We hire out heavy-lift spraying and freight multirotors, and need a coaxial propulsion unit: two counter-rotating propellers, with their motors and speed control, at the end of one arm.
Many crews fly the units, knock them about in transport and wash them down after chemical work.

1. Volume: 500 units a year.
2. Thrust at 92 V: 785 N (80 kgf) held steadily on 10.9 kW of input, and 1,880 N for three seconds, at no more than 2,150 rpm.
3. Supply: 92 V nominal, and the electronics must run from 36 to 130 V. Each rotor may draw 110 A lastingly and 300 A for three seconds. Our flight controllers are set for 31 rpm/V.
4. Propellers: 72 x 25 inch. They must interchange with our stock, which has six M6 holes on a 60 mm circle, a 20 mm centre hole and a 21 mm thick hub.
5. Arm: carbon tube, 80 ±0.1 mm outside and 74 mm inside. Its end may be drilled and notched. The 2.5 m leads run inside it.
6. The airframe drawing has both shafts lean 3 degrees from square to the arm, toward the same side.
7. Mass: 16.5 kg at most, with propellers and leads.
8. Transit case, with propellers off and leads coiled apart: 220 mm along the arm, 250 mm across it, 430 mm high.
9. Weather: -40 to 65 C, and IPX6.
10. A crew must be able to change the unit on its arm with hand keys, without opening it, and must not be able to fit it upside down.
11. Apart from propellers, one set of motor and controller spares must serve both rotors.
12. The maker builds electric drives in small series. Winding and assembly are by hand. It has no autoclave and no crew for cloth laminates.

The designer's answer:

## What 1,880 N asks of each rotor

The lower rotor works in the upper one's wash, so I give the upper 58% of the thrust: 1,090 N, against 790 N below. I allow 80 N m a rotor at 2,150 rpm, which is 2 x 80 x 225 rad/s = 36 kW. An ideal single disc of 1.83 m needs 32 kW for that thrust.

Thrust and torque follow speed squared. The steady 785 N therefore needs 2,150 x √(785/1,880) = 1,390 rpm and 33 N m, or 9.6 kW at the shafts. About 1.3 kW of the allowed input is left as heat.

Gusts and forward flight shift the lift off the axis. I take 280 N m of tilting moment at a hub, which is 1,090 N acting 257 mm off centre.

## Two motors back to back

| Choice | Taken | Rejected, and why |
|---|---|---|
| Layout | Two equal motors, back to back on a hollow mount | Concentric shafts: one passes through the other motor and the arm's end, so the motors differ and the spares can't be shared |
| Drive | Direct | A gearbox adds teeth and oil that must survive knocks and -40 C |
| Motor | Rotor outside | Rotor inside: with the same 167 mm diameter and 17.8 mm deep stator, the gap radius falls from 78 to 66 mm and torque to 71% |
| Controllers | On the mount's sides | Inside the mount, they would compete with arm and leads for room and get no wash |

The mount is 132 mm wide and each controller stands 46 mm proud, which makes 224 mm across the arm.

## Torque from a 35 mm stack

The stator is 155.6 mm across and 35 mm high. Torque is gap shear x 2πr²L, so 33 N m takes 25 kPa and 80 N m takes 60 kPa. The second figure is for seconds only.

There are 36 teeth and 42 poles. At 2,150 rpm the field alternates at 21 x 35.8 = 752 Hz, so the sheets are 0.35 mm thick. The magnets are glued inside a steel ring, and spin presses them against it. The air gap is 0.55 mm; the bands on the fits leave the rotor at most 0.15 mm off centre.

The ring is pressed 0.08 mm onto an aluminium cap. Cooling by 60 K shrinks the cap about 0.11 mm more than the steel, so the press alone would let go at -40 C. Six spring pins carry the torque, at 80 / 0.081 / 6 = 165 N each.

## Holding a tilting propeller

Two 7005-B angular contact bearings sit back to back, with load centres 66 mm apart. The tilting moment puts 280 / 0.066 = 4.2 kN on each, against a static rating of 9.3 kN. The pair holds thrust both ways, which one motor type needs: the upper propeller pulls away from its base and the lower one pushes toward it.

The shaft is 25 mm with a 13 mm bore, and sees 197 MPa in bending, reversed at every turn; fatigue at its 2 mm fillet has to be worked out. Drive torque goes from ring to cap to propeller and bypasses it. Six M6 screws at 8 N m clamp the hub with about 6.7 kN each. At a friction of 0.15 they hold 180 N m against 80, less what the phenolic hub loses by creep, which is to be tested.

## Air for either direction of spin

A 190 mm fan on each rotor draws air through twelve windows in the base, past the stator's core and coils and out between the cap's spokes. Its 24 vanes are straight, so one piece serves both directions. The controllers' fins stand upright, in line with the propeller wash.

## From motor to arm without bending the mount

A wedge foot gives each motor its 3 degrees. Four M8 screws run through foot and mount wall into the tube clamp inside. The 3 mm wall is squeezed there and carries little bending. Taken across their 28 mm spacing, the tilting moment and thrust load a screw with about 5.3 kN.

A collar that squeezes the tube from outside would press on an unsupported 3 mm carbon wall. Instead a slit liner stands inside the tube, and twelve M5 cross screws draw it outward, gripping the wall between liner and clamp. The screws go in from outside through slots in the mount. The liner's pin fits a keyway at the top only, so the unit goes on one way up.

## Blades this maker can press

Each propeller has foam cores, a phenolic hub block and two spars of unidirectional carbon tape that run from blade to blade. Straight tape can be laid by hand in a groove. The skin is 1.4 mm of hot-pressed bakelite, as there is no crew for cloth.

At 80 mm radius the spars alone see about 260 MPa, of 1,200. At the bore they keep 21.8 of 42 mm and would see about 570 MPa, before the hole's notch, which must be added. They taper outward, would see about 1,000 MPa alone at 450 mm, and end at 600 mm. With lift growing as radius squared, 391 N acts 179 mm beyond that point, a moment of 70 N m. Even a rectangular box of 91.5 x 8 mm with these walls would see 98 MPa, and an aerofoil sees more. Plain bakelite has about 50 MPa in tension. This is the design's main shortfall, and a broken blade can kill. Before any flight, the skin must be pressed from a moulding compound with long carbon fibres, which needs neither cloth nor autoclave; its thickness, and whether the foam cores stand the pressing, have to be worked out with spin and gusts included, and it may cost mass. The model still has the plain bakelite skin.

## Materials and processes

| Pieces | Material | Process, and what it asks |
|---|---|---|
| Mount, tube clamp | 6061-T6 | Extruded, then milled: ribs and rails run full length |
| Motor base, rotor cap, feet | 6061-T6 | Turned or milled: bearing seats need close bands |
| Laminations, 100 a motor | M270-35A | Stamped: 100,000 a year carry a die |
| Shaft | 42CrMo4, nickel-plated | Turned and ground |
| Rotor ring | Mild steel | Turned; carries the magnets' flux |
| Controller case | A380 | Die-cast with drafted fins |
| Lid, vane ring, end plate | Filled nylon | Injection moulded: draft, even walls |
| Fan disc, clamp plate | 6061-T6 | Cut from sheet |
| Bearings, magnets, screws, glands | – | Bought |

## Leads, assembly and service

Three phase leads, a sensor cable and a thin thermistor lead run from each motor through its foot into the mount. Two supply leads and one signal cable a controller leave through the arm. A silicone bush grips these six, so a pull stays off the terminals.

Stators are wound on their bases, then get bearings and shaft. The clamp goes into the mount, then feet, motors, bells and fans. The controllers follow, and the motor leads are connected through the mount's open end before the end plate closes it. The shut unit goes on its arm, and the propellers go on last. To remove a motor, free its leads behind the end plate, pull the boots off over their lugs, and take off propeller and fan disc; a key then reaches the base's screws through the cap's windows. The thermistor lead's plug doesn't pass through its hole in the lead guide, so a 1 mm slit runs from the hole to the guide's edge, and the lead slips out sideways once the motor is lifted.

## Check against the brief

| Need | Verdict |
|---|---|
| 500 a year | Tooling suits it; not costed |
| 785 N on 10.9 kW | Missed: at 42% of full load the blade skin still sees at least 41 of its 50 MPa, and spin adds tension. Power is to be tested: 9.6 kW at the shafts, against 8.7 kW ideal, leaves 9% for blade losses. Propellers usually lose more, so the blades' sections have to be reworked before the test |
| 1,880 N for 3 s | Missed: the blade skin is too weak; it needs fibre reinforcement before flight. The 36 kW, against 32 ideal, must be recalculated with blade losses too |
| Current | To be tested, also for heat at 65 C; about 59 A steady and 222 A at full thrust per rotor, at 88% efficiency |
| 36 to 130 V, 31 rpm/V | To be tested; the boards are still bare, and need parts rated above 130 V; at 36 V the motors can't reach hover speed |
| Propeller interchange | Met: 60 mm circle, 20 mm hole, 21 mm hub. Pitch missed: 8 degrees at 700 mm give 24.3 inches, not 25, and must become 8.2 |
| Arm and 3 degree lean | Met: 80.25 mm seat for at most 80.1 mm; the feet lean both shafts' outer ends 3 degrees toward the same side of the arm. The two axes thus stand 6 degrees apart, which has to be compared with the airframe drawing |
| 16.5 kg | Missed: the drawn pieces weigh 15.3 kg and the 2.5 m leads 1.45 kg, together 16.8 kg. That is 0.3 kg too much, before capacitors, the leads' plugs and stronger blade skins; where to save it has to be worked out |
| Transit case | Met: 190 x 224 x 378 mm, of 220 x 250 x 430 |
| -40 to 65 C | To be tested; heat loosens the bearings' 0.02 mm fit, so retaining compound holds them |
| IPX6 | To be tested; controllers are sealed, but the motors are open and rely on varnish and bearing seals. The buyer has to name the chemicals to test against; knocks need a drop test |
| Change on the arm, one way up | Met at the arm joint: twelve screws from outside, one keyway. Missed at the leads, whose far ends have no plugs yet: before crews get units, they need keyed, touch-proof ones, sealed to IPX6, that pass through the liner, on the supply leads for 130 V, 110 A lasting and 300 A for 3 s; the buyer has to settle the aircraft's halves |
| Shared spares | Met: motors and controllers are alike; only propellers and feet, by their glued lead guides, are handed |

design.py (build123d, millimetres) builds the pieces and their assembly, and ends with product, the parts list, where each made piece names the folder of its shop programs. Its other words: bodies: what moves as one, the first standing still; joins: how the copies of a body hold; joints: a tree, each at 0 in the pose drawn; cables: drawn only; order: each copy with the way it comes from, and how far; show: about six seconds of the product at work; stands: false if it is held, hung or bolted down; mounted: what a wall, door or bench holds; part_of: the larger machine; yearly: how many are made in a year; spec: the ratings, loads, sizes and flows of such a product; drives: what moves each axis; tolerances: datums, sizes and fits that matter, by piece. Part 1 of 3:

FILE: design.py
"""Coaxial propulsion module for one arm of a heavy multirotor: two 31 rpm/V outrunners, two 300 A controllers, 72 x 25 inch propellers."""
import math
from functools import cache

from build123d import *


ARM_Z = 222.7
TILT = 3
UPPER_ANGLE, LOWER_ANGLE = 91, 2

# Fasteners
PITCH = {2.5: 0.45, 3: 0.5, 4: 0.7, 5: 0.8, 6: 1, 8: 1.25}
CLEAR = {2.5: 2.9, 3: 3.4, 4: 4.5, 5: 5.5, 6: 6.6, 8: 9}
CORE = {2.5: 2.05, 3: 2.5, 4: 3.3, 5: 4.2, 6: 5, 8: 6.8}
DOWEL_D, DOWEL_L, DOWEL_PRESS, DOWEL_SLIP = 4, 10, 3.98, 4.1
LEAD_IN = 0.5
PLATE_THREAD, FOOT_THREAD, REAR_THREAD, COVER_THREAD, RETAINER_THREAD, LID_THREAD, BOARD_THREAD, LENS_THREAD = 8, 15, 9, 8.5, 9, 8, 5, 7  # depths
ENCODER_THREAD = 4.2
FOOT_DOWEL_DEPTH, MOTOR_DOWEL_DEPTH, BASE_DOWEL_DEPTH = 7.5, 7, 5

# Mount
MOUNT_REAR, MOUNT_FRONT = -76, 86
MOUNT_Y, MOUNT_Z, ROOF_Y, LEDGE_Y, LEDGE_Z, MOUNT_WALL = 66, 58, 34, 47, 43, 3
RIB_Y, RIB_TOP, RAIL_Y, RAIL_Z = 37.5, 49.4, 58, 33.5  # corner ribs and side rails take the screws
SEAT_STOCK, FRONT_SEAT_R, REAR_SEAT_R, REAR_SEAT_L, SEAT_CORNER_EASE = 0.6, 9.7, 3.3, 16, 0.7  # the clamp's seats are milled in roof, floor and ribs
PLATE_SCREW = 41.5
ROOF_WINDOW_X, ROOF_WINDOW_Y, CENTRE_WINDOW_Y, CABLE_WINDOW_X, WINDOW_R = (44, 73), (16.5, 30), 11, 10, 2.5
LEDGE_SLOTS, LEDGE_SLOT_Y, LEDGE_SLANT = [(-63, -25), (-20, 27), (32, 73)], (48.9, 63.6), 5
SIDE_WINDOW, LID_HEAD_ROOM = (-64.5, 81, -32.5, 32.5, 6), (6.5, 3.5)
REAR_SCREW_X, REAR_SCREW_Z, REAR_SCREW_SEAT, REAR_COUNTERBORE = -69, 46, 42, 8

# Wedge feet
FOOT_L, FOOT_W, FOOT_H, FOOT_R = 90, 70, 20, 12
FOOT_FLUTE_X, FOOT_FLUTE_R, FOOT_FLUTE_DEPTH, FOOT_BLEND = 13, 7, 3.5, 6
FOOT_SLOT = (84, 22, 5)  # way for the leads
FOOT_SCREWS, FOOT_SCREW_SEAT, FOOT_COUNTERBORE = [(x, y) for x in (-14, 14) for y in (-22, 22)], 9, 14
FOOT_DOWELS = [(0, -17), (0, 17)]
MOTOR_PCD, MOTOR_SCREW_ANGLES, MOTOR_DOWELS = 90, (35, 145, 215, 325), [(24, 30), (-24, -30)]  # a key reaches these screws through the rotor cap's windows
MOTOR_SCREWS = [(MOTOR_PCD / 2 * math.cos(math.radians(a)), MOTOR_PCD / 2 * math.sin(math.radians(a))) for a in MOTOR_SCREW_ANGLES]

# Tube clamp and liner, for the aircraft's 80 x 3 carbon arm tube (80 +-0.1 outside, with twelve radial holes and a notch for the pin)
TUBE_D, TUBE_BORE, TUBE_END, TUBE_PLAY, LINER_PLAY = 80, 74, -8, 0.25, 0.15
TUBE_SEAT_D, CLAMP_BORE, LEG_STOCK, MOUTH_L, MOUTH_ANGLE = TUBE_D + TUBE_PLAY, 75, 0.55, 4, 15
CLAMP_FRONT, CLAMP_D, CLAMP_PLAY, LEG_Y, FRONT_LEG_Y, LEG_GAP, LEG_GAP_Z = 24, 87, 0.05, 15.7, 28.3, (-61, -24), 44
CLAMP_ROOF, CLAMP_SIDE = MOUNT_Z - MOUNT_WALL - CLAMP_PLAY, RIB_Y - CLAMP_PLAY
CROSS_X, CROSS_LEAN, CROSS_SEAT, CROSS_RAIL = (-32, -44, -56), 37.4, 47, 11  # the screws point at the ledge slots, and go in through them
CROSS_ANGLES, ACCESS_D, ACCESS_R = (CROSS_LEAN, 180 - CROSS_LEAN, 180 + CROSS_LEAN, -CROSS_LEAN), 8.8, (55, 80)
LINER_D, LINER_BORE, LINER_FRONT, LINER_RAIL_R, SLIT_W = TUBE_BORE - LINER_PLAY, 68, 0, 28, 3.2
PIN_X, PIN_D, PIN_L, PIN_PRESS, PIN_FOOT, PIN_RAIL = -13, 8, 14, 7.98, 29, (14, 28)
KEYWAY_W, KEYWAY_TOP, KEYWAY_WALL = 8.4, 43.6, 3

# Leads
SUPPLY_D, PHASE_D, SIGNAL_D, THERMISTOR_LEAD_D, LEAD_END = 7.5, 6.3, 4.4, 2, MOUNT_REAR - 20  # 7 AWG and 8 AWG
SUPPLY_LANE, SIGNAL_LANE, PHASE_LANES = (7.5, 10), 15, (6.3, 0, -6.3)
BUSH_D, BUSH_T, BUSH_GRIP = 76.5, 6, 0.9
PHASE_LANE_X, PHASE_PASS_X, SENSOR_LANE_X, THERMISTOR_LANE = 37, 62, 26.5, (32.2, -7.5)
GUIDE_L, GUIDE_T, GUIDE_DROP, GUIDE_SQUEEZE, GUIDE_SLIT = 12, 12, 5.5, 0.2, 1

# End plate
PLATE_WALL, PLATE_H, BADGE_D, BADGE_DEPTH = 2, 6, 63, 1.2
CROWN_FOOT = [(53.5, 48.4), (34.3, 57.2), (24.5, 49)]
CROWN_TOP = [(46.5, 45.5), (37.5, 50), (28, 41)]
WING_WINDOW_Y, WING_WINDOW_H, WING_WINDOW_SLANT, WING_WINDOW_PITCH = (55.5, 63), 13, 6.5, 22.5
LOUVRE_Y, LOUVRE_H, LOUVRE_SLANT, LOUVRE_Z = (34, 42.5), 5, 9, (20, 28.5)
BRACKET_VENT = [(34, 11.5), (34, 19), (42.5, 10.5)]
BRACKET_VENT_WAIST = (39, 6)

# Motor; heights are measured from its seat
MOTOR_D = 167.1
BOSS_D, BOSS_H, CONE_R, CONE_H, RIM_H, BASE_H = 100, 2, 81, 8, 9, 12.5
INNER_VENT, OUTER_VENT, VENT_R = (51.5, 58.5, 14), (62.5, 72.5, 27), 2.5  # from, to, half length at the outer edge
SPOKE_POCKET, POCKET_FLOOR, INNER_VENT_TOP = [(53, 7), (78, 2.3)], 9.5, 15
VENT_RECESS, RECESS_FLOOR = (INNER_VENT[0], OUTER_VENT[1], OUTER_VENT[2] + 1), 7
STACK_Z, STACK_H, STACK_D, STACK_BORE, SHEET = 25, 35, 155.6, 120, 0.35
SLOTS, YOKE_R, TOOTH_W, SHOE_H, SLOT_MOUTH = 36, 63.5, 5.2, 1.5, 2.4
SHEETS, STACK_TOP = round(STACK_H / SHEET), STACK_Z + STACK_H
SEAT_D, SHOULDER_D, SEAT_WALL, KEY_W, KEY_DEPTH = STACK_BORE - 0.05, 125, 3, 22, 2
HUB_D, HUB_FOOT_D, HUB_FOOT_H, WELL_FLOOR, WELL_R, RIB_W, RIB_ANGLES = 55, 62, 15, 8, 6.5, 3, (60, 120, 240, 300)
LEAD_SLOT = (32, 48, 22, 4)  # from, to, width, corner
BEARING_BORE, BEARING_D, BEARING_W, BEARING_SPLIT, BEARING_Z = 25, 47, 12, 34, (16, 52)  # 7005-B, back to back: their load centres lie 66 apart
PRELOAD = 0.02  # the spacer is so much shorter than the step between the outer rings
BEARING_SEAT_D, STEP_D, HUB_TOP = 46.98, 42, BEARING_Z[1] + BEARING_W  # the seats are 47 N7
COVER_D, COVER_RECESS, COVER_FACE, COVER_TOP, COVER_DISH_D, COVER_PCD, COVER_ANGLES = 62, 3, 0.3, 7, 24, 54, (60, 180, 300)
COVER_GROOVE = (44.6, 2, 4.9)  # root, width and height, for a 44 x 1.5 O-ring
ENCODER_D, ENCODER_T, ENCODER_SCREW_X, ENCODER_PADS_X = 42, 1.6, 16.5, 8
COIL_R, COIL_BUILD, END_TURN, COIL_PLAY = (64, 76), (2.5, 3.5), 4.5, 0.3
COAT_T, COAT_R = 0.25, (62.8, 77.4)  # insulation on the slots' walls and both ends of the teeth
LINK_RING = (65, 69, 17.5)  # the leads between the coils
THERMISTOR_D, THERMISTOR_L = 2, 3
POLES, AIR_GAP, MAGNET_W, RING_WALL = 42, 0.55, 10, 2.5
RING_Z, RING_BORE, GLUE_PLAY, END_RING_Z, END_RING_BORE = (17, 76), MOTOR_D - 2 * RING_WALL, 0.06, 13.5, 157.5
RING_PRESS, RING_PIN_D, RING_PIN_L, RING_PIN_Z, RING_PIN_DEPTH = 0.08, 3, 10, 72.5, 11
COMB_H, COMB_PLAY = 6, 0.1  # the end ring's teeth between the magnets
SPACER_D, FLANGE_D, FLANGE_Z, NOSE_D, NOSE_TOP, SHAFT_BORE, SHAFT_FLOOR, SHAFT_END = 30, 52, (67, 75), 19.96, 108, 13, 32, BEARING_Z[0] + 0.3
SHAFT_FILLET, ABUTMENT_D = 2, 33
FLANGE_PCD, FLANGE_SCREW_ANGLES, FLANGE_DOWEL_ANGLES, CAP_SCREW_SEAT, CAP_COUNTERBORE = 40, (30, 150, 210, 330), (90, 270), 80.5, 11
JOURNAL_D, RETAINER_T, RETAINER_PCD, SENSOR_MAGNET, MAGNET_SEAT_D = 25.008, 5, 17, (6, 3), 6.1  # the journal is 25 k6
CAP_Z, CAP_RIM_TOP, CAP_TOP, CAP_HUB_R, CAP_RIM_R, SPOKE_W, SPOKE_R = 69, 79, 87, 40, 74, 8, 7
FAN_D, FAN_T, FAN_SCREW_R, FAN_INNER_SCREW_R, FAN_HOLE_PLAY = 190, 1.52, 77.5, 35.5, 0.3
VANES, VANE_T, SHROUD_R, SHROUD_Z, SHROUD_T, SHROUD_RIBS, FAN_BOSS_D = 24, 1.5, 93.5, (75, 78), 1.5, 16, 6.6
SKIRT_R = MOTOR_D / 2 + 0.4
SEAT_H, SEAT_CORNER, SEAT_LEAD_IN, CLAMP_PLATE_D, CLAMP_PLATE_BORE, CLAMP_PLATE_T = 11, 5, 0.3, 74, 20.5, 3.04
SEAT_SCREWS, SEAT_SCREW_SUNK = [(-19, 0), (19, 0)], 0.3

# Controller; z points out from the mount's side
ESC_X, ESC_L, ESC_W, ESC_R, ESC_H, ESC_DEPTH = 6, 155.6, 83.6, 4, 46, 54.3
ESC_SCREW, ESC_SCREW_SEAT, CORNER_CUT = (74, 37.7), 7, 105.5
LID_T, LID_PLAY, CASE_TOP, CASE_FLOOR, DRAFT = 3, 0.2, 16, 12.5, 1.5
ROOM = [(73.1, 25.5), (66.8, 31.8), (59, 31.8), (54, 36.8), (-6.5, 36.8), (-11.5, 31.8), (-16.5, 31.8), (-21.5, 36.8), (-54, 36.8), (-59, 31.8), (-66.8, 31.8), (-73.1, 25.5)]
LID_SCREWS = [(x, y) for x in (-61.5, -14, 61.5) for y in (-37.6, 37.6)]
HUMP_X, HUMP_HALF, HUMP_END_HALF, HUMP_KNEE, HUMP_WALL = 9, 16.8, 13.3, 26, 2.5
FIN_TOP, FIN_PITCH, FIN_FIRST, FINS_REAR, FINS_FRONT, FIN_ROOT, FIN_TIP = 34, 6.2, 22.6, 10, 5, 2.6, 1.4
FIN_KNEE, FIN_SWEEP, FIN_END, FIN_DIP, FIN_DIP_Y, TOOTHED_FINS, FIN_TOOTH_Y = 27, 0.25, 41, 2, 13, (3, 4, 5, 6), (3, 6.5)
STUB_FINS = [(62.6, 27, 38, 27), (68.8, 27, 33, 21)]  # x, from y, to y, top
LENS_X, LENS_HALF, LENS_H, LENS_CUT, LENS_SCREWS, LENS_SCREW_SEAT = (62.5, 77.2), 25, 10, 4, [(72.5, -20.5), (72.5, 20.5)], 22.5
END_TAB, END_TAB_TOP = (2, 6), 10
LAMP_X, LAMP_WINDOW, LAMP_SEAL, LENS_BOSS = 69, (6, 29.6), (12.4, 36), (5.2, 6)
LENS_WALL, LENS_POCKET = 2.5, [(64.6, 18.2), (69, 18.2), (69, 23), (67.3, 23), (64.6, 20.3)]
GASKET_W, GASKET_T, GASKET_ROOM, LAMP_GASKET_T, LAMP_GASKET_ROOM = 3.1, 2, 1.35, 1, 0.8
DOME, DOME_WALL, DOME_Z = (139.5, 63.5, 6), 2, ESC_H - ESC_DEPTH
PAD_ROOM, PADS, SOLDER_RELIEF = 1.4, [(-57, -5.5), (36, 65.5)], (10, 1)
FET_SIZE, FET_PITCH, FET_MIDDLE, FETS_PER_SWITCH, FET_ROW, BRIDGE_PITCH = (8, 0.95), 8.55, -35.3, 5, 4.8, 20.2
CAN_D, CAN_H, CAN_PITCH, CAN_ROWS, POTTING_Z = 12.5, 25, 13.15, 5, 16  # link capacitors
POWER_T, CONTROL_T, PILLAR_H, PILLAR_THREAD, BOARD_HOLE = 2, 1.6, 6, 6, 3.2
POWER_Z = CASE_FLOOR - PAD_ROOM
CONTROL_Z = POWER_Z - POWER_T - PILLAR_H
POWER_OUTLINE = [(72, 12.5), (67.2, 16), (67.2, 27), (63.5, 30.5), (55, 30.5), (51, 34.5), (-4, 34.5), (-8, 30.5), (-66, 30.5), (-72, 24.5)]
CONTROL_BOARD = (-65, 39, 28.5)  # rear, front, half width
PILLARS, BOARD_SCREWS, BOARD_BOSS_D, BOARD_PAD_TOP = [(-60.1, -10.5), (-60.1, 10.5), (34.7, -24), (34.7, 24)], [(-10.5, -10.5), (-10.5, 10.5)], 6.5, 21
STACKERS, STACKER_PITCH, HEADER_H = [(28, -10.1), (28, 10.1)], 2.54, 1.5
PHASE_POSTS, SUPPLY_POSTS = [(60, -19), (60, 0), (60, 19)], [(47, -10), (47, 10)]
POST_D, POST_FOOT_D, POST_PEG_D, POST_GROOVE, POST_BOSS, POST_END_PLAY = 10, 12, 5.9, (7.8, 2, -5), (14, -1.5), 0.2
COLLAR_D, COLLAR_TOP, POST_FLAT, POST_FLAT_Z, LUG_Z, POST_TOP = 13.6, DOME_Z - 3.5, 1.9, -12, -17, -22
LUG_T, LUG_D, LUG_REACH, LUG_BARREL = 1.6, 9.6, 5.5, (7, 7.5)
BOOT_BORE, BOOT_WALL, BOOT_SHOULDER, BOOT_NECK = 13.1, 1.1, 15, (22, 28)  # heights over the lid
GLAND_AT, SOCKET_AT, PORT_THREAD, PORT_D, PORT_TOP = (27.5, 0), (27.5, 20), (12, 1.5), 17.5, DOME_Z - 6  # throttle and sensor cable
SOCKET_H, PLUG_D, PLUG_L, BOARD_SOCKET_X, CORE_D = 3, 10, 31, 8, 1
GROMMET_HOLE, GROMMET_PANEL = 6, 1.5

# Propeller, 72 x 25 inch
PROP_R = 914.5
HUB_H, HUB_BOSS_D, PROP_BORE, PROP_PCD = 21, 76, 20, 60
HUB_BLOCK_D, HUB_BLOCK_H, SKIN, CORE_LEAST = 72, 17, 1.4, 3.2
# radius, leading edge ahead of the pitch axis, width, twist, height of the leading edge, thickness, share of aerofoil in the section
BLADE = [
    (0, 41, 82, 0, 0, 20.5, 0), (20, 39.5, 79, 0, 0, 20.5, 0), (40, 35, 70, 0, 0, 20.5, 0), (60, 32, 63, 3, 1, 20.5, 0.1), (85, 31, 63, 8, 2.5, 20.5, 0.4),
    (110, 32, 72.5, 13, 3.5, 20.5, 0.75), (140, 35, 93, 16.5, 4.5, 19.5, 0.95), (175, 38, 107.5, 18.5, 5.5, 18.5, 1), (220, 40, 113.5, 18.5, 6, 17, 1),
    (300, 41, 112.5, 16.5, 6, 14, 1), (400, 40, 106.5, 13.5, 5.5, 11.5, 1), (500, 39, 99.5, 11, 5.5, 9.5, 1), (600, 36.5, 91.5, 9.3, 4.5, 8, 1),
    (700, 32, 81, 8, 4, 6.5, 1), (800, 23, 67, 6.5, 3, 5, 1), (870, 12.5, 53, 5.5, 2.5, 3.8, 1), (PROP_R, 0, 38, 5, 2, 2.8, 1)]
CAMBER, TRAILING_EDGE = 0.04, 1.4
CORE_FROM, CORE_TO = 12, 660
# radius, width, depth of the outer and of the inner face under the blade's surface
SPAR = [(0, 42, 1.85, 4.3), (45, 42, 1.85, 4.3), (80, 38, 1.7, 4.4), (150, 34, 1.65, 4.1), (300, 28, 1.6, 3.5), (450, 22, 1.6, 2.8), (600, 16, 1.6, 1.95)]
SPAR_PLAY, HUB_GROOVE_W, HUB_GROOVE_Z = 0.05, SPAR[0][1] + 0.4, BLADE[0][5] / 2 - SPAR[0][3] - 0.05

UP, DOWN = (Align.CENTER, Align.CENTER, Align.MIN), (Align.CENTER, Align.CENTER, Align.MAX)


# Shapes that several pieces use
def polar(diameter, angles):
    return [(diameter / 2 * math.cos(math.radians(a)), diameter / 2 * math.sin(math.radians(a))) for a in angles]


def both_sides(half):
    """A closed outline from its half at +y."""
    return half + [(x, -y) for x, y in half[::-1]]


def four_ways(quarter):
    """A closed outline from its first quarter, listed anticlockwise."""
    top = quarter + [(-x, y) for x, y in quarter[::-1]]
    return top + [(-x, -y) for x, y in top]


def outline(points, radius=0):
    """A face through the points, with round corners if a radius is given."""
    area = sum(a[0] * b[1] - b[0] * a[1] for a, b in zip(points, points[1:] + points[:1]))
    face = Face(Wire.make_polygon(points if area > 0 else points[::-1]))
    return face.fillet_2d(radius, face.vertices()) if radius else face


def window(x0, x1, y0, y1, radius):
    return outline([(x0, y0), (x1, y0), (x1, y1), (x0, y1)], radius)


def centred(length, width, radius):
    return window(-length / 2, length / 2, -width / 2, width / 2, radius)


def slot(x0, x1, width):
    with BuildSketch() as sketch:
        with Locations(((x0 + x1) / 2, 0)):
            SlotOverall(x1 - x0, width)
    return sketch.face()


def turned(profile, mode=Mode.ADD):
    """Revolves (radius, height) points about z."""
    revolve(Plane.XZ * outline(profile), Axis.Z, mode=mode)


def drill_depth(size, depth):
    return depth + 3 * PITCH[size]


def tapped(size, depth):
    """A blind thread down from each current location, drilled three pitches deeper."""
    Cylinder(size / 2, depth, align=DOWN, mode=Mode.SUBTRACT)
    Cylinder(CORE[size] / 2, drill_depth(size, depth), align=DOWN, mode=Mode.SUBTRACT)


def sunk(diameter, depth):
    Cylinder(diameter / 2, depth, align=DOWN, mode=Mode.SUBTRACT)


def countersink_d(size):
    return round(2.24 * size + 0.1, 2)


def countersunk(size, depth, below=0):
    """Clearance hole for an ISO 10642 head, down from each current location."""
    head = countersink_d(size) + 2 * below
    Cone(CLEAR[size] / 2, head / 2, (head - CLEAR[size]) / 2, align=DOWN, mode=Mode.SUBTRACT)
    sunk(CLEAR[size], depth)


def at_height(points, z):
    return Locations([(x, y, z) for x, y in points])


def from_below(points, z):
    return Locations([Location((x, y, z), (180, 0, 0)) for x, y in points])


def along_arm(x):
    return Plane.YZ.offset(x)


def from_side(x, y, z):
    """A place on a face that looks toward the side on which y lies."""
    return Location((x, y, z), (-90 if y > 0 else 90, 0, 0))


# Mount
def mount_outside():
    return four_ways([(MOUNT_Y, LEDGE_Z), (LEDGE_Y, LEDGE_Z), (ROOF_Y, MOUNT_Z)])


def mount_inside():
    """As extruded, with stock on roof, floor and ribs."""
    side, ledge, rib, roof = MOUNT_Y - MOUNT_WALL, LEDGE_Z - MOUNT_WALL, RIB_Y - SEAT_STOCK, MOUNT_Z - MOUNT_WALL - SEAT_STOCK
    return four_ways([(side, RAIL_Z), (RAIL_Y, RAIL_Z), (RAIL_Y, ledge), (LEDGE_Y + 1, ledge), (LEDGE_Y - 1.5, RIB_Y), (rib, RIB_Y), (rib, RIB_TOP + SEAT_CORNER_EASE), (ROOF_Y - 0.9, roof)])


def front_seat():
    """It takes the clamp's front legs, which stop on its end."""
    return centred(2 * RIB_Y, 2 * (MOUNT_Z - MOUNT_WALL), FRONT_SEAT_R)


def rear_seat(by=0):
    corner = [(RIB_Y, RIB_TOP + SEAT_CORNER_EASE), (ROOF_Y - SEAT_CORNER_EASE, MOUNT_Z - MOUNT_WALL)]
    return outline(grown(four_ways(corner), by), REAR_SEAT_R + by)


def roof_windows():
    near, far = ROOF_WINDOW_X
    sides = [window(x0, x1, y0, y1, WINDOW_R) for x0, x1 in ((near, far), (-far, -near)) for y0, y1 in (ROOF_WINDOW_Y, (-ROOF_WINDOW_Y[1], -ROOF_WINDOW_Y[0]))]
    return sides + [window(x0, x1, -CENTRE_WINDOW_Y, CENTRE_WINDOW_Y, WINDOW_R) for x0, x1 in ((CABLE_WINDOW_X, far), (-far, -near))]


def ledge_slots():
    inner, outer = LEDGE_SLOT_Y
    knee = inner + LEDGE_SLANT
    return [outline([(x, s * y) for x, y in ((x0, outer), (x0, knee), (x0 + LEDGE_SLANT, inner), (x1 - LEDGE_SLANT, inner), (x1, knee), (x1, outer))], WINDOW_R) for x0, x1 in LEDGE_SLOTS for s in (1, -1)]


def esc_screws():
    return [(sx * ESC_SCREW[0], sy * ESC_SCREW[1]) for sx in (-1, 1) for sy in (-1, 1)]


def plate_screws():
    return four_ways([(PLATE_SCREW, PLATE_SCREW)])


def rear_screws(y=REAR_SCREW_SEAT):
    return [from_side(REAR_SCREW_X, sy * y, sz * REAR_SCREW_Z) for sy in (-1, 1) for sz in (-1, 1)]


def cross_screws(radius, angles=CROSS_ANGLES):
    return [Rot(angle - 90, 0, 0) * Pos(x, 0, radius) for angle in angles for x in CROSS_X]


def make_mount():
    with BuildPart() as mount:
        extrude(along_arm(MOUNT_REAR) * outline(mount_outside()), MOUNT_FRONT - MOUNT_REAR)
        extrude(along_arm(MOUNT_REAR) * outline(mount_inside()), MOUNT_FRONT - MOUNT_REAR, mode=Mode.SUBTRACT)
        extrude(along_arm(MOUNT_REAR) * front_seat(), CLAMP_FRONT - MOUNT_REAR, mode=Mode.SUBTRACT)
        extrude(along_arm(MOUNT_REAR) * rear_seat(), REAR_SEAT_L, mode=Mode.SUBTRACT)
        loft([along_arm(MOUNT_REAR) * rear_seat(LEAD_IN), along_arm(MOUNT_REAR + LEAD_IN) * rear_seat()], ruled=True, mode=Mode.SUBTRACT)
        extrude(roof_windows() + ledge_slots(), MOUNT_Z, both=True, mode=Mode.SUBTRACT)
        with Locations(cross_screws(ACCESS_R[1])):
            sunk(ACCESS_D, ACCESS_R[1] - ACCESS_R[0])
        extrude(Plane.XZ * window(*SIDE_WINDOW), MOUNT_Y, both=True, mode=Mode.SUBTRACT)
        with Locations(FOOT_SCREWS):
            Hole(CLEAR[8] / 2)
        with Locations(FOOT_DOWELS):
            Hole(DOWEL_SLIP / 2)
        with Locations([from_side(ESC_X + x, y, z) for x, z in esc_screws() for y in (-MOUNT_Y, MOUNT_Y)]):
            sunk(4, MOUNT_Y - RAIL_Y)
        with Locations([from_side(ESC_X + x, y, z) for x, z in LID_SCREWS for y in (-MOUNT_Y, MOUNT_Y)]):
            sunk(*LID_HEAD_ROOM)
        with Locations(rear_screws()):
            Cylinder(REAR_COUNTERBORE / 2, MOUNT_Y - REAR_SCREW_SEAT, align=UP, mode=Mode.SUBTRACT)
            sunk(CLEAR[4], REAR_SCREW_SEAT - RIB_Y + SEAT_STOCK)
        with Locations(along_arm(MOUNT_FRONT).location), Locations(plate_screws()):
            tapped(3, PLATE_THREAD)
    return mount.part


def foot_outline():
    with BuildSketch() as sketch:
        RectangleRounded(FOOT_L, FOOT_W, FOOT_R)
        with GridLocations(2 * FOOT_FLUTE_X, FOOT_W + 2 * (FOOT_FLUTE_R - FOOT_FLUTE_DEPTH), 2, 2):
            Circle(FOOT_FLUTE_R, mode=Mode.SUBTRACT)
        fillet(sketch.vertices().filter_by_position(Axis.X, -FOOT_FLUTE_X - FOOT_FLUTE_R, FOOT_FLUTE_X + FOOT_FLUTE_R), FOOT_BLEND)
    return sketch.face()


FOOT_SEAT = Rot(-TILT, 0, 0) * Pos(0, 0, FOOT_H)


def make_motor_foot():
    with BuildPart() as foot:
        extrude(foot_outline(), FOOT_H + 3)
        split(bisect_by=Plane(FOOT_SEAT), keep=Keep.BOTTOM)
        extrude(centred(*FOOT_SLOT), FOOT_H + 3, mode=Mode.SUBTRACT)
        with at_height(FOOT_SCREWS, FOOT_SCREW_SEAT):
            Cylinder(FOOT_COUNTERBORE / 2, FOOT_H, align=UP, mode=Mode.SUBTRACT)
            Hole(CLEAR[8] / 2)
        with from_below(FOOT_DOWELS, 0):
            sunk(DOWEL_PRESS, FOOT_DOWEL_DEPTH)
        with Locations(FOOT_SEAT), Locations(MOTOR_SCREWS):
            sunk(8, FOOT_H + 3)
        with Locations(FOOT_SEAT), Locations(MOTOR_DOWELS):
            sunk(DOWEL_PRESS, MOTOR_DOWEL_DEPTH)
    return foot.part


def guide_face():
    """It lines the end of the foot's slot and the roof's window, and holds the leads off their edges."""
    length, width, corner = FOOT_SLOT
    with BuildSketch() as sketch:
        add(window(length / 2 - GUIDE_L, length / 2 + GUIDE_SQUEEZE, -width / 2 - GUIDE_SQUEEZE, width / 2 + GUIDE_SQUEEZE, 0))
        fillet(sketch.vertices().group_by(Axis.X)[-1], corner + GUIDE_SQUEEZE)
        with Locations((PHASE_LANE_X, 0)):
            SlotCenterToCenter(PHASE_LANES[0] - PHASE_LANES[-1], BUSH_GRIP * PHASE_D, 90, mode=Mode.SUBTRACT)
        with Locations(THERMISTOR_LANE):
            Circle(BUSH_GRIP * THERMISTOR_LEAD_D / 2, mode=Mode.SUBTRACT)
        x, y = THERMISTOR_LANE
        add(window(length / 2 - GUIDE_L - 1, x, y - GUIDE_SLIT / 2, y + GUIDE_SLIT / 2, 0), mode=Mode.SUBTRACT)  # the thermistor's lead slips in and out sideways
    return sketch.face()


def make_lead_guide():
    face = guide_face()
    with BuildPart() as guide:
        extrude(face, GUIDE_T, dir=(0, 0, 1))
    return guide.part


def clamp_section():
    """As extruded; bore and legs are then machined. The keyway is at the top only, so that the arm enters one way up."""
    side, roof = CLAMP_SIDE + LEG_STOCK, CLAMP_ROOF + LEG_STOCK
    leg = [(LEG_Y, 30), (31, 25), (31, 36), (side, 41), (side, RIB_TOP - 1.1), (ROOF_Y - 2.6, roof), (LEG_Y, roof)]
    rail = [Vector(r, across).rotate(Axis.Z, CROSS_LEAN) for r, across in ((30, -CROSS_RAIL / 2), (CROSS_SEAT, -CROSS_RAIL / 2), (CROSS_SEAT, CROSS_RAIL), (30, CROSS_RAIL))]
    with BuildSketch() as sketch:
        Circle(CLAMP_D / 2)
        add([outline([(sy * y, sz * z) for y, z in points]) for points in (leg, [(p.X, p.Y) for p in rail]) for sy in (1, -1) for sz in (1, -1)])
        add(window(-KEYWAY_W / 2 - KEYWAY_WALL, KEYWAY_W / 2 + KEYWAY_WALL, 0, KEYWAY_TOP + KEYWAY_WALL, 2))
        Circle(CLAMP_BORE / 2, mode=Mode.SUBTRACT)
        add(window(-KEYWAY_W / 2, KEYWAY_W / 2, 0, KEYWAY_TOP, 0.5), mode=Mode.SUBTRACT)
    return sketch.face()


def tube_seat():
    """Radius and x of the bore, from its mouth to the shoulder on which the tube stops."""
    r = TUBE_SEAT_D / 2
    return [(r + MOUTH_L * math.tan(math.radians(MOUTH_ANGLE)), MOUNT_REAR), (r, MOUNT_REAR + MOUTH_L), (r, TUBE_END), (CLAMP_BORE / 2 - 0.5, TUBE_END)]


def make_tube_clamp():
    section, seat = clamp_section(), tube_seat()
    with BuildPart() as clamp:
        extrude(along_arm(MOUNT_REAR) * section, CLAMP_FRONT - MOUNT_REAR, dir=(1, 0, 0))
        faced = four_ways([(MOUNT_Y, RAIL_Z), (CLAMP_SIDE, RAIL_Z), (CLAMP_SIDE, CLAMP_ROOF)])
        extrude(along_arm(MOUNT_REAR) * outline(faced), CLAMP_FRONT - MOUNT_REAR, dir=(1, 0, 0), mode=Mode.INTERSECT)
        revolve(outline([(MOUNT_REAR, 0), *((x, r) for r, x in seat), (TUBE_END, 0)]), Axis.X, mode=Mode.SUBTRACT)
        for near, far, first, last in ((LEG_Y - 1, MOUNT_Y, *LEG_GAP), (FRONT_LEG_Y, MOUNT_Y, LEG_GAP[1], CLAMP_FRONT)):
            cuts = [outline([(sy * y, sz * z) for y, z in ((near, LEG_GAP_Z), (far, LEG_GAP_Z), (far, MOUNT_Z), (near, MOUNT_Z))]) for sy in (1, -1) for sz in (1, -1)]
            extrude([along_arm(first) * cut for cut in cuts], last - first, dir=(1, 0, 0), mode=Mode.SUBTRACT)
        with Locations(cross_screws(CROSS_SEAT)):
            sunk(CLEAR[5], CROSS_SEAT - CLAMP_BORE / 2)
        for side in (at_height(FOOT_SCREWS, CLAMP_ROOF), from_below(FOOT_SCREWS, -CLAMP_ROOF)):
            with side:
                tapped(8, FOOT_THREAD)
        with Locations(rear_screws(CLAMP_SIDE)):
            tapped(4, REAR_THREAD)
    return clamp.part


def liner_bore():
    with BuildSketch() as sketch:
        Circle(LINER_BORE / 2)
        add([Rot(0, 0, angle) * window(LINER_RAIL_R, LINER_D / 2, -CROSS_RAIL / 2, CROSS_RAIL / 2, 1) for angle in CROSS_ANGLES], mode=Mode.SUBTRACT)
        with Locations((0, PIN_RAIL[1] + 5)):
            Rectangle(PIN_RAIL[0], 10, mode=Mode.SUBTRACT)
    return sketch.face()


def liner_slit():
    return slot(MOUNT_REAR - SLIT_W, LINER_FRONT + SLIT_W, SLIT_W)


def make_tube_liner():
    """It is slit from end to end: the cross screws draw it open, and squeeze the tube's wall between it and the clamp."""
    bore, slit = liner_bore(), liner_slit()
    with BuildPart() as liner:
        with BuildSketch(along_arm(MOUNT_REAR)):
            Circle(LINER_D / 2)
        extrude(amount=LINER_FRONT - MOUNT_REAR)
        chamfer(liner.edges().filter_by(GeomType.CIRCLE), 2 * LEAD_IN)
        extrude(along_arm(MOUNT_REAR) * bore, LINER_FRONT - MOUNT_REAR, dir=(1, 0, 0), mode=Mode.SUBTRACT)
        extrude(slit, LINER_D, dir=(0, 0, -1), mode=Mode.SUBTRACT)
        with Locations(cross_screws(LINER_D / 2)):
            sunk(5, LINER_D / 2 - LINER_RAIL_R)
        with Locations((PIN_X, 0, LINER_D / 2)):
            sunk(PIN_PRESS, 12)
    return liner.part


def bush_face():
    with BuildSketch() as sketch:
        Circle(BUSH_D / 2)
        with GridLocations(2 * SUPPLY_LANE[0], 2 * SUPPLY_LANE[1], 2, 2):
            Circle(BUSH_GRIP * SUPPLY_D / 2, mode=Mode.SUBTRACT)
        with GridLocations(2 * SIGNAL_LANE, 0, 2, 1):
            Circle(BUSH_GRIP * SIGNAL_D / 2, mode=Mode.SUBTRACT)
    return sketch.face()


def make_lead_bush():
    """It grips the six leads and bears on the liner, so that a pull along the arm stays off the lugs."""
    face = bush_face()
    with BuildPart() as bush:
        extrude(face, BUSH_T, dir=(0, 0, 1))
    return bush.part


def plate_vents():
    (y0, y1), (w0, w1), vents = LOUVRE_Y, WING_WINDOW_Y, []
    for s in (1, -1):
        for z in (-WING_WINDOW_PITCH, 0, WING_WINDOW_PITCH):
            top, low = (WING_WINDOW_H + WING_WINDOW_SLANT) / 2, (WING_WINDOW_H - WING_WINDOW_SLANT) / 2
            vents.append(outline([(s * w0, z + top), (s * w1, z + low), (s * w1, z - top), (s * w0, z - low)], 0.8))
        for z, t in ((z, t) for z in LOUVRE_Z for t in (1, -1)):
            top, low = (LOUVRE_H + LOUVRE_SLANT) / 2, (LOUVRE_H - LOUVRE_SLANT) / 2
            vents.append(outline([(s * y0, t * (z + top + 0.5)), (s * y1, t * (z + low + 0.5)), (s * y1, t * (z - top + 0.5)), (s * y0, t * (z - low + 0.5))], 0.8))
        vents.append(outline(both_sides([(s * y, z) for y, z in [BRACKET_VENT_WAIST, *BRACKET_VENT]]), 0.8))
    return vents


def plate_hollow():
    """The room behind the crown; it passes the four screws by."""
    foot = [(50.5, 33), (37.5, 36.5), (34, 45), (23, 45)]
    top = [(45.5, 32), (36.5, 35.5), (33, 40), (23, 40)]
    with BuildPart() as hollow:
        loft([outline(four_ways(foot)), Pos(0, 0, PLATE_H - PLATE_WALL) * outline(four_ways(top))], ruled=True)
        with Locations((0, 0, PLATE_H - PLATE_WALL)):
            Cone(BADGE_D / 2 + 1, BADGE_D / 2 + 1.5, BADGE_DEPTH, align=DOWN, mode=Mode.SUBTRACT)
    return hollow.part


def make_end_plate():
    hollow = plate_hollow()
    with BuildPart() as plate:
        extrude(outline(four_ways([(MOUNT_Y, LEDGE_Z), (ROOF_Y, MOUNT_Z)])), PLATE_WALL)
        loft([Pos(0, 0, PLATE_WALL) * outline(four_ways(CROWN_FOOT)), Pos(0, 0, PLATE_H) * outline(four_ways(CROWN_TOP))], ruled=True)
        add(hollow, mode=Mode.SUBTRACT)
        extrude(plate_vents(), PLATE_H, mode=Mode.SUBTRACT)
        with Locations((0, 0, PLATE_H)):
            sunk(BADGE_D, BADGE_DEPTH)
        with at_height(plate_screws(), PLATE_H):
            countersunk(3, PLATE_H)
    return plate.part


# Motor, standing part
def base_profile():
    """Outside of the base as turned, from its seat round to the top of the hub."""
    r, seat = MOTOR_D / 2, SEAT_D / 2
    return [(BOSS_D / 2, 0), (BOSS_D / 2, BOSS_H), (CONE_R, CONE_H), (r, RIM_H), (r, BASE_H), (SHOULDER_D / 2, BASE_H), (SHOULDER_D / 2, STACK_Z),
            (seat, STACK_Z), (seat, STACK_TOP - LEAD_IN), (seat - LEAD_IN, STACK_TOP), (HUB_D / 2, STACK_TOP), (HUB_D / 2, HUB_TOP)]


def base_bore():
    """Inside of the base, from the top of the hub down to the seat."""
    r, step, recess = BEARING_SEAT_D / 2, STEP_D / 2, COVER_D / 2 + 0.1
    return [(r + LEAD_IN, HUB_TOP), (r, HUB_TOP - LEAD_IN), (r, BEARING_Z[1]), (step, BEARING_Z[1]), (step, BEARING_Z[0] + BEARING_W), (r, BEARING_Z[0] + BEARING_W),
            (r, COVER_RECESS + LEAD_IN), (r + LEAD_IN, COVER_RECESS), (recess, COVER_RECESS), (recess, 0)]


def sector(r0, r1, first, last, rib, radius):
    """The room between two ribs that stand at the angles first and last."""
    with BuildSketch() as sketch:
        add(outline([(0, 0), *polar(4 * r1, (first, (first + last) / 2, last))]))
        Circle(r1, mode=Mode.INTERSECT)
        Circle(r0, mode=Mode.SUBTRACT)
        for angle in (first, last):
            Rectangle(2 * r1 + 2, rib, rotation=angle, mode=Mode.SUBTRACT)
        corners = [v for v in sketch.vertices() if sum(e.geom_type == GeomType.LINE and e.distance_to(v) < 1e-4 for e in sketch.edges()) == 1]
        fillet(corners, radius)
    return sketch.face()


def base_wells(hub):
    return [sector(hub / 2, SEAT_D / 2 - SEAT_WALL, a, b, RIB_W, WELL_R) for a, b in zip(RIB_ANGLES, (*RIB_ANGLES[1:], RIB_ANGLES[0] + 360))]


def base_vent(near, far, half):
    short = half - (far - near) * math.tan(math.radians(30))
    return outline([(near, -short), (far, -half), (far, half), (near, short)], VENT_R)


def spoke_pocket():
    return Rot(0, 0, 30) * outline(both_sides(SPOKE_POCKET), VENT_R)


def lead_slot():
    near, far, width, corner = LEAD_SLOT
    return window(near, far, -width / 2, width / 2, corner)


def six(face):
    return [Rot(0, 0, 60 * k) * face for k in range(6)]


def make_motor_base():
    wells, feet = base_wells(HUB_D), base_wells(HUB_FOOT_D)
    with BuildPart() as base:
        turned(base_profile() + base_bore())
        extrude([Pos(0, 0, HUB_FOOT_H) * f for f in wells], STACK_TOP - HUB_FOOT_H, dir=(0, 0, 1), mode=Mode.SUBTRACT)
        extrude([Pos(0, 0, WELL_FLOOR) * f for f in feet], HUB_FOOT_H - WELL_FLOOR, dir=(0, 0, 1), mode=Mode.SUBTRACT)
        with Locations((SEAT_D / 2, 0, BASE_H)):
            Box(20, KEY_W, STACK_TOP, align=UP, mode=Mode.SUBTRACT)  # keyway, and the leads' way under the stack
        extrude(lead_slot(), WELL_FLOOR, mode=Mode.SUBTRACT)
        extrude(six(base_vent(*INNER_VENT)), INNER_VENT_TOP, mode=Mode.SUBTRACT)
        extrude(six(base_vent(*OUTER_VENT)), BASE_H, mode=Mode.SUBTRACT)
        extrude(six(base_vent(*VENT_RECESS)), RECESS_FLOOR, mode=Mode.SUBTRACT)
        extrude(six(spoke_pocket()), POCKET_FLOOR, dir=(0, 0, 1), mode=Mode.SUBTRACT)
        with at_height(MOTOR_SCREWS, WELL_FLOOR):
            sunk(CLEAR[8], WELL_FLOOR)
        with from_below(MOTOR_DOWELS, 0):
            sunk(DOWEL_SLIP, BASE_DOWEL_DEPTH)
        with from_below(polar(COVER_PCD, COVER_ANGLES), COVER_RECESS):
            tapped(3, COVER_THREAD)
    return base.part


def lamination_rim():
    """Corners of every tooth, listed tooth by tooth; the first slot is centred on x."""
    tip, shoe, half = STACK_D / 2, STACK_D / 2 - SHOE_H, math.radians(180 / SLOTS)
    mouth = half - math.asin(SLOT_MOUTH / 2 / tip)
    side = [(YOKE_R, TOOTH_W / 2), (shoe, TOOTH_W / 2), ((shoe + 0.6) * math.cos(mouth), (shoe + 0.6) * math.sin(mouth)), (tip * math.cos(mouth), tip * math.sin(mouth))]
    tooth = [(x, -y) for x, y in side] + side[::-1]
    turn = lambda p, a: (p[0] * math.cos(a) - p[1] * math.sin(a), p[0] * math.sin(a) + p[1] * math.cos(a))
    return [[turn(p, (2 * k + 1) * half) for p in tooth] for k in range(SLOTS)]


def lamination_bore():
    with BuildSketch() as sketch:
        Circle(STACK_BORE / 2)
        with Locations((STACK_BORE / 2 - KEY_DEPTH + 5, 0)):
            Rectangle(10, KEY_W - 0.2, mode=Mode.SUBTRACT)
    return sketch.face()


def make_stator_lamination():
    teeth, bore = lamination_rim(), lamination_bore()
    with BuildPart() as sheet:
        with BuildSketch():
            with BuildLine():
                for tooth, following in zip(teeth, teeth[1:] + teeth[:1]):
                    Polyline(tooth[:4])
                    RadiusArc(tooth[3], tooth[4], -STACK_D / 2)
                    Polyline(tooth[4:] + following[:1])
            make_face()
            add(bore, mode=Mode.SUBTRACT)
        extrude(amount=SHEET)
    return sheet.part


def make_stator_insulation():
    """Epoxy is fused on the bonded stack before it is wound; bore and tooth tips are masked."""
    rim = [point for tooth in lamination_rim() for point in tooth]
    with BuildSketch() as plan:
        add(outline(grown(rim, COAT_T)))
        Circle(COAT_R[1], mode=Mode.INTERSECT)
        Circle(COAT_R[0], mode=Mode.SUBTRACT)
    with BuildPart() as coat:
        extrude(Pos(0, 0, STACK_Z - COAT_T) * plan.face(), STACK_H + 2 * COAT_T, dir=(0, 0, 1))
        extrude(Pos(0, 0, STACK_Z) * outline(rim), STACK_H, dir=(0, 0, 1), mode=Mode.SUBTRACT)
    return coat.part


def make_winding():
    """One coil round each tooth, and the ring of leads that joins them into three phases."""
    eye = TOOTH_W + 2 * COIL_PLAY
    with BuildPart() as coil:
        loft([Plane.YZ.offset(r) * Pos(0, STACK_Z + STACK_H / 2) * centred(eye + 2 * build, STACK_H + 2 * END_TURN, 3.5) for r, build in zip(COIL_R, COIL_BUILD)], ruled=True)
        with Locations((STACK_D / 2 - 10, 0, STACK_Z - COAT_T)):
            Box(20, eye, STACK_H + 2 * COAT_T, align=UP, mode=Mode.SUBTRACT)
    inner, outer, low = LINK_RING
    with BuildPart() as winding:
        turned([(inner, low), (outer, low), (outer, STACK_Z - 3), (inner, STACK_Z - 3)])
        with PolarLocations(0, SLOTS, 180 / SLOTS):
            add(coil.part)
    return winding.part


def make_thermistor():
    with BuildPart() as bead:
        Cylinder(THERMISTOR_D / 2, THERMISTOR_L, align=UP)
    return bead.part


def make_bearing_outer_ring():
    with BuildPart() as ring:
        Cylinder(BEARING_D / 2, BEARING_W, align=UP)
        chamfer(ring.edges().filter_by(GeomType.CIRCLE), 0.3)
        Hole(BEARING_SPLIT / 2 + 0.2)
    return ring.part


def make_bearing_inner_ring():
    with BuildPart() as ring:
        Cylinder(BEARING_SPLIT / 2, BEARING_W, align=UP)
        Hole(BEARING_BORE / 2)
        chamfer(ring.edges().filter_by(GeomType.CIRCLE).sort_by(SortBy.RADIUS)[:2], 0.3)
    return ring.part


def cover_profile():
    pilot, dish, floor = BEARING_D / 2 - 0.05, COVER_DISH_D / 2, COVER_FACE + GROMMET_PANEL
    return [(GROMMET_HOLE / 2, COVER_FACE), (COVER_D / 2, COVER_FACE), (COVER_D / 2, COVER_RECESS), (pilot, COVER_RECESS), (pilot, COVER_TOP - LEAD_IN), (pilot - LEAD_IN, COVER_TOP),
            (dish, COVER_TOP), (dish, floor), (GROMMET_HOLE / 2, floor)]


def encoder_screws():
    return [(0, -ENCODER_SCREW_X), (0, ENCODER_SCREW_X)]


def make_encoder_cover():
    with BuildPart() as cover:
        turned(cover_profile())
        root, width, middle = COVER_GROOVE
        turned([(root / 2, middle - width / 2), (BEARING_D / 2, middle - width / 2), (BEARING_D / 2, middle + width / 2), (root / 2, middle + width / 2)], Mode.SUBTRACT)
        with from_below(polar(COVER_PCD, COVER_ANGLES), COVER_FACE):
            countersunk(3, COVER_TOP)
        with at_height(encoder_screws(), COVER_TOP):
            tapped(3, ENCODER_THREAD)
    return cover.part


def make_encoder_board():
    with BuildPart() as board:
        Cylinder(ENCODER_D / 2, ENCODER_T, align=UP)
        with Locations(encoder_screws()):
            Hole(BOARD_HOLE / 2)
    return board.part


# Motor, turning part
def shaft_profile():
    """Outside of the shaft, from its lower end up, without the fillet under the flange."""
    journal, flange, nose = JOURNAL_D / 2, FLANGE_D / 2, NOSE_D / 2
    return [(journal - 1, SHAFT_END), (journal, SHAFT_END + 1), (journal, FLANGE_Z[0]), (flange, FLANGE_Z[0]), (flange, FLANGE_Z[1]), (nose, FLANGE_Z[1]), (nose, NOSE_TOP - 1), (nose - 1, NOSE_TOP)]


def retainer_screws():
    return polar(RETAINER_PCD, range(0, 360, 90))


def make_shaft():
    with BuildPart() as shaft:
        turned([(0, SHAFT_END), *shaft_profile(), (0, NOSE_TOP)])
        fillet(shaft.edges().filter_by(GeomType.CIRCLE).filter_by_position(Axis.Z, FLANGE_Z[0], FLANGE_Z[0]).sort_by(SortBy.RADIUS)[0], SHAFT_FILLET)
        with Locations((0, 0, NOSE_TOP)):
            sunk(SHAFT_BORE, NOSE_TOP - SHAFT_FLOOR)
        with at_height(polar(FLANGE_PCD, FLANGE_SCREW_ANGLES), FLANGE_Z[1]):
            sunk(6, FLANGE_Z[1] - FLANGE_Z[0])
        with at_height(polar(FLANGE_PCD, FLANGE_DOWEL_ANGLES), FLANGE_Z[1]):
            sunk(DOWEL_PRESS, FLANGE_Z[1] - FLANGE_Z[0])
        with from_below(retainer_screws(), SHAFT_END):
            tapped(4, RETAINER_THREAD)
    return shaft.part


SPACER_L, SPACER_BORE = BEARING_Z[1] - BEARING_Z[0] - BEARING_W - PRELOAD, BEARING_BORE + 0.2
INNER_RING_Z = (BEARING_Z[0] + PRELOAD, BEARING_Z[1])

RETAINER_Z, ABUTMENT_T = INNER_RING_Z[0] - RETAINER_T, FLANGE_Z[0] - HUB_TOP


def make_bearing_spacer():
    with BuildPart() as spacer:
        Cylinder(SPACER_D / 2, SPACER_L, align=UP)
        Hole(SPACER_BORE / 2)
    return spacer.part


def make_abutment_ring():
    """It bridges the shaft's fillet, and is the shoulder of the upper bearing."""
    with BuildPart() as ring:
        Cylinder(ABUTMENT_D / 2, ABUTMENT_T, align=UP)
        Hole(SPACER_BORE / 2)
        chamfer(ring.edges().group_by(Axis.Z)[-1].sort_by(SortBy.RADIUS)[0], SHAFT_FILLET)
    return ring.part


def make_shaft_retainer():
    with BuildPart() as disc:
        Cylinder(SPACER_D / 2, RETAINER_T, align=UP)
        with from_below(retainer_screws(), 0):
            countersunk(4, RETAINER_T)
        with from_below([(0, 0)], 0):
            sunk(MAGNET_SEAT_D, SENSOR_MAGNET[1])
    return disc.part


def make_encoder_magnet():
    with BuildPart() as magnet:
        Cylinder(SENSOR_MAGNET[0] / 2, SENSOR_MAGNET[1], align=UP)
        chamfer(magnet.edges().filter_by(GeomType.CIRCLE), 0.2)
    return magnet.part


def cap_top():
    """Upper side of the cap, from the bore out."""
    return [(PROP_BORE / 2, CAP_TOP), (CAP_HUB_R, CAP_TOP), (CAP_RIM_R, CAP_RIM_TOP), (MOTOR_D / 2, CAP_RIM_TOP)]


def cap_underside():
    """Lower side of the cap, from the rim in."""
    spigot, bore = (RING_BORE + RING_PRESS) / 2, PROP_BORE / 2
    return [(MOTOR_D / 2, RING_Z[1]), (spigot, RING_Z[1]), (spigot, CAP_Z + LEAD_IN), (spigot - LEAD_IN, CAP_Z), (CAP_RIM_R, CAP_Z), (CAP_HUB_R, FLANGE_Z[1]),
            (bore + 2 * LEAD_IN, FLANGE_Z[1]), (bore, FLANGE_Z[1] + 2 * LEAD_IN)]


def cap_window():
    return sector(CAP_HUB_R + 0.5, CAP_RIM_R - 0.5, 0, 60, SPOKE_W, SPOKE_R)


def prop_screws():
    return polar(PROP_PCD, range(0, 360, 60))


def fan_screws():
    return polar(2 * FAN_SCREW_R, range(45, 360, 90))


def fan_inner_screws():
    return polar(2 * FAN_INNER_SCREW_R, (90, 270))


def ring_pins():
    """One over each spoke, with z out of the ring."""
    return [Rot(0, 0, angle) * Pos(MOTOR_D / 2, 0, RING_PIN_Z) * Rot(0, 90, 0) for angle in range(0, 360, 60)]


def make_rotor_cap():
    spaces = six(cap_window())
    with BuildPart() as cap:
        turned(cap_top() + cap_underside())
        extrude(spaces, CAP_TOP, dir=(0, 0, 1), mode=Mode.SUBTRACT)
        with Locations(prop_screws()):
            Hole(6 / 2)
        with at_height(polar(FLANGE_PCD, FLANGE_SCREW_ANGLES), CAP_TOP):
            CounterBoreHole(CLEAR[6] / 2, CAP_COUNTERBORE / 2, CAP_TOP - CAP_SCREW_SEAT)
        with Locations(polar(FLANGE_PCD, FLANGE_DOWEL_ANGLES)):
            Hole(DOWEL_SLIP / 2)
        with Locations(fan_screws() + fan_inner_screws()):
            Hole(3 / 2)
        with Locations(SEAT_SCREWS):
            Hole(4 / 2)
        with Locations(ring_pins()):
            sunk(RING_PIN_D, RING_PIN_DEPTH)
    return cap.part


def ring_profile():
    (low, high), bore = RING_Z, RING_BORE / 2
    return [(bore + LEAD_IN, low), (MOTOR_D / 2 - 0.3, low), (MOTOR_D / 2, low + 0.3), (MOTOR_D / 2, high), (bore + LEAD_IN, high), (bore, high - LEAD_IN), (bore, low + LEAD_IN)]


def make_rotor_ring():
    with BuildPart() as ring:
        turned(ring_profile())
        with Locations(ring_pins()):
            sunk(RING_PIN_D, 2 * RING_WALL)
    return ring.part


def end_ring_profile():
    r, spigot, top = MOTOR_D / 2, (RING_BORE - GLUE_PLAY) / 2, STACK_Z + COMB_H
    return [(END_RING_BORE / 2, END_RING_Z), (r, END_RING_Z), (r, RING_Z[0] - 0.3), (r - 0.3, RING_Z[0]), (spigot, RING_Z[0]), (spigot, top - LEAD_IN), (spigot - LEAD_IN, top), (END_RING_BORE / 2, top)]


def magnet_pocket():
    return slot(END_RING_BORE / 2 - MAGNET_W / 2 - 1, RING_BORE / 2 + MAGNET_W / 2 + 1, MAGNET_W + COMB_PLAY)


def make_magnet_end_ring():
    """Its teeth space the magnets."""
    pocket = Pos(0, 0, STACK_Z) * magnet_pocket()
    with BuildPart() as ring:
        turned(end_ring_profile())
        extrude([Rot(0, 0, 360 * k / POLES) * pocket for k in range(POLES)], COMB_H, dir=(0, 0, 1), mode=Mode.SUBTRACT)
    return ring.part


def make_magnet():
    with BuildPart() as magnet:
        with BuildSketch(Plane.XY.offset(STACK_Z)):
            Circle((RING_BORE - GLUE_PLAY) / 2)
            Circle(STACK_D / 2 + AIR_GAP, mode=Mode.SUBTRACT)
            Rectangle(MOTOR_D, MAGNET_W, align=(Align.MIN, Align.CENTER), mode=Mode.INTERSECT)
        extrude(amount=STACK_H)
    return magnet.part


def shroud_underside():
    """From the inner edge that lies on the cap, round the rotor's corner and out along the cone."""
    return [(CAP_RIM_R, CAP_RIM_TOP), (SKIRT_R, CAP_RIM_TOP), (SKIRT_R + 0.1, SHROUD_Z[0]), (SKIRT_R + 1.5, SHROUD_Z[0]), (SHROUD_R, SHROUD_Z[1])]


def shroud_middle():
    """A line inside the shroud's wall, where the vanes end and the mould parts."""
    (inner, top), (skirt, _), (_, low), _, (outer, lip) = shroud_underside()
    return [(inner, top + SHROUD_T / 2), (skirt + 0.6, top + SHROUD_T / 2), (skirt + 0.9, low + SHROUD_T / 2), (skirt + 1.5, low + SHROUD_T / 2), (outer, lip + SHROUD_T / 2)]


def make_vane_ring():
    under, skirt = shroud_underside(), SKIRT_R
    over = [(SHROUD_R, SHROUD_Z[1] + SHROUD_T), (skirt + 2.4, SHROUD_Z[0] + SHROUD_T + 0.4), (skirt + 1.5, SHROUD_Z[0] + SHROUD_T + 1), (skirt + 1.3, CAP_RIM_TOP + SHROUD_T), (CAP_RIM_R, CAP_RIM_TOP + SHROUD_T)]
    with BuildPart() as vane:
        loft([Pos(0, 0, z) * window(CAP_RIM_R + 1 + lean, SHROUD_R - 0.2 - lean, lean - VANE_T / 2, VANE_T / 2 - lean, 0) for z, lean in ((SHROUD_Z[0], 0), (CAP_TOP, 0.15))], ruled=True)
        turned([(CAP_RIM_R, CAP_Z), *shroud_middle(), (SHROUD_R, CAP_Z)], Mode.SUBTRACT)
    with BuildPart() as rib:
        extrude(Plane.XZ * outline([(skirt + 2, SHROUD_Z[0] + 0.5), (skirt + 3.5, SHROUD_Z[0] + 0.1), (SHROUD_R - 0.5, SHROUD_Z[1] - 0.7), (SHROUD_R - 0.5, SHROUD_Z[1] + 0.2)]), 0.5, both=True)
    with BuildPart() as ring:
        turned(under + over)
        with PolarLocations(0, VANES):
            add(vane.part)
        with PolarLocations(0, SHROUD_RIBS):
            add(rib.part)
        with at_height(fan_screws(), CAP_RIM_TOP + 0.5):
            Cone(FAN_BOSS_D / 2, FAN_BOSS_D / 2 - 0.2, CAP_TOP - CAP_RIM_TOP - 0.5, align=UP)
        with at_height(fan_screws(), CAP_TOP):
            Cone(CLEAR[3] / 2, CLEAR[3] / 2 + 0.1, CAP_TOP - CAP_RIM_TOP, align=DOWN, mode=Mode.SUBTRACT)
    return ring.part


def seat_outline(play=0.0):
    corner = SEAT_CORNER + play
    return outline(polar(PROP_PCD + 2 * corner / math.cos(math.radians(30)), range(0, 360, 60)), corner)


def make_fan_disc():
    with BuildPart() as disc:
        Cylinder(FAN_D / 2, FAN_T, align=UP)
        extrude(seat_outline(FAN_HOLE_PLAY), FAN_T, mode=Mode.SUBTRACT)
        with Locations(fan_screws() + fan_inner_screws()):
            Hole(CLEAR[3] / 2)
    return disc.part


def make_propeller_seat():
    with BuildPart() as seat:
        extrude(seat_outline(), SEAT_H)
        Hole(PROP_BORE / 2)
        chamfer(seat.edges().filter_by(GeomType.CIRCLE).filter_by(lambda e: abs(e.radius - PROP_BORE / 2) < 0.01), SEAT_LEAD_IN)
        with Locations(prop_screws()):
            Hole(CLEAR[6] / 2)
        with at_height(SEAT_SCREWS, SEAT_H):
            countersunk(4, SEAT_H, SEAT_SCREW_SUNK)
    return seat.part


def make_clamp_plate():
    with BuildPart() as plate:
        Cylinder(CLAMP_PLATE_D / 2, CLAMP_PLATE_T, align=UP)
        Hole(CLAMP_PLATE_BORE / 2)
        with Locations(prop_screws()):
            Hole(CLEAR[6] / 2)
    return plate.part


# Controller
def grown(points, by):
    """The outline moved out by that much, with its corners kept sharp."""
    normals = [Vector(b[1] - a[1], a[0] - b[0]).normalized() for a, b in zip(points, points[1:] + points[:1])]
    way = by * math.copysign(1, sum(a[0] * b[1] - b[0] * a[1] for a, b in zip(points, points[1:] + points[:1])))
    moves = [(m + n) * (way / (1 + m.dot(n))) for m, n in zip(normals[-1:] + normals, normals)]
    return [(x + v.X, y + v.Y) for (x, y), v in zip(points, moves)]


def drafted(points, z0, z1, draft=DRAFT, radius=0):
    """A body that has this outline at z0 and narrows toward z1."""
    lean = abs(z1 - z0) * math.tan(math.radians(draft))
    return Solid.make_loft([Pos(0, 0, z) * outline(grown(points, -by), radius).outer_wire() for z, by in ((z0, 0), (z1, lean))], ruled=True)


def box_points(length, width, x=0):
    return [(x + u, v) for u, v in four_ways([(length / 2, width / 2)])]


def hump_points(inset=0.0):
    return grown([(HUMP_X + x, y) for x, y in four_ways([(HUMP_HALF, HUMP_KNEE), (HUMP_END_HALF, ESC_W / 2)])], -inset)


def corner_points(reach=0.0):
    """The four corners in which the controller is screwed to the mount."""
    x, y = ESC_L / 2 + 2, ESC_W / 2 + 2
    return [[(sx * u, sy * v) for u, v in ((x, CORNER_CUT + reach - x), (x, y), (CORNER_CUT + reach - y, y))] for sx in (1, -1) for sy in (1, -1)]
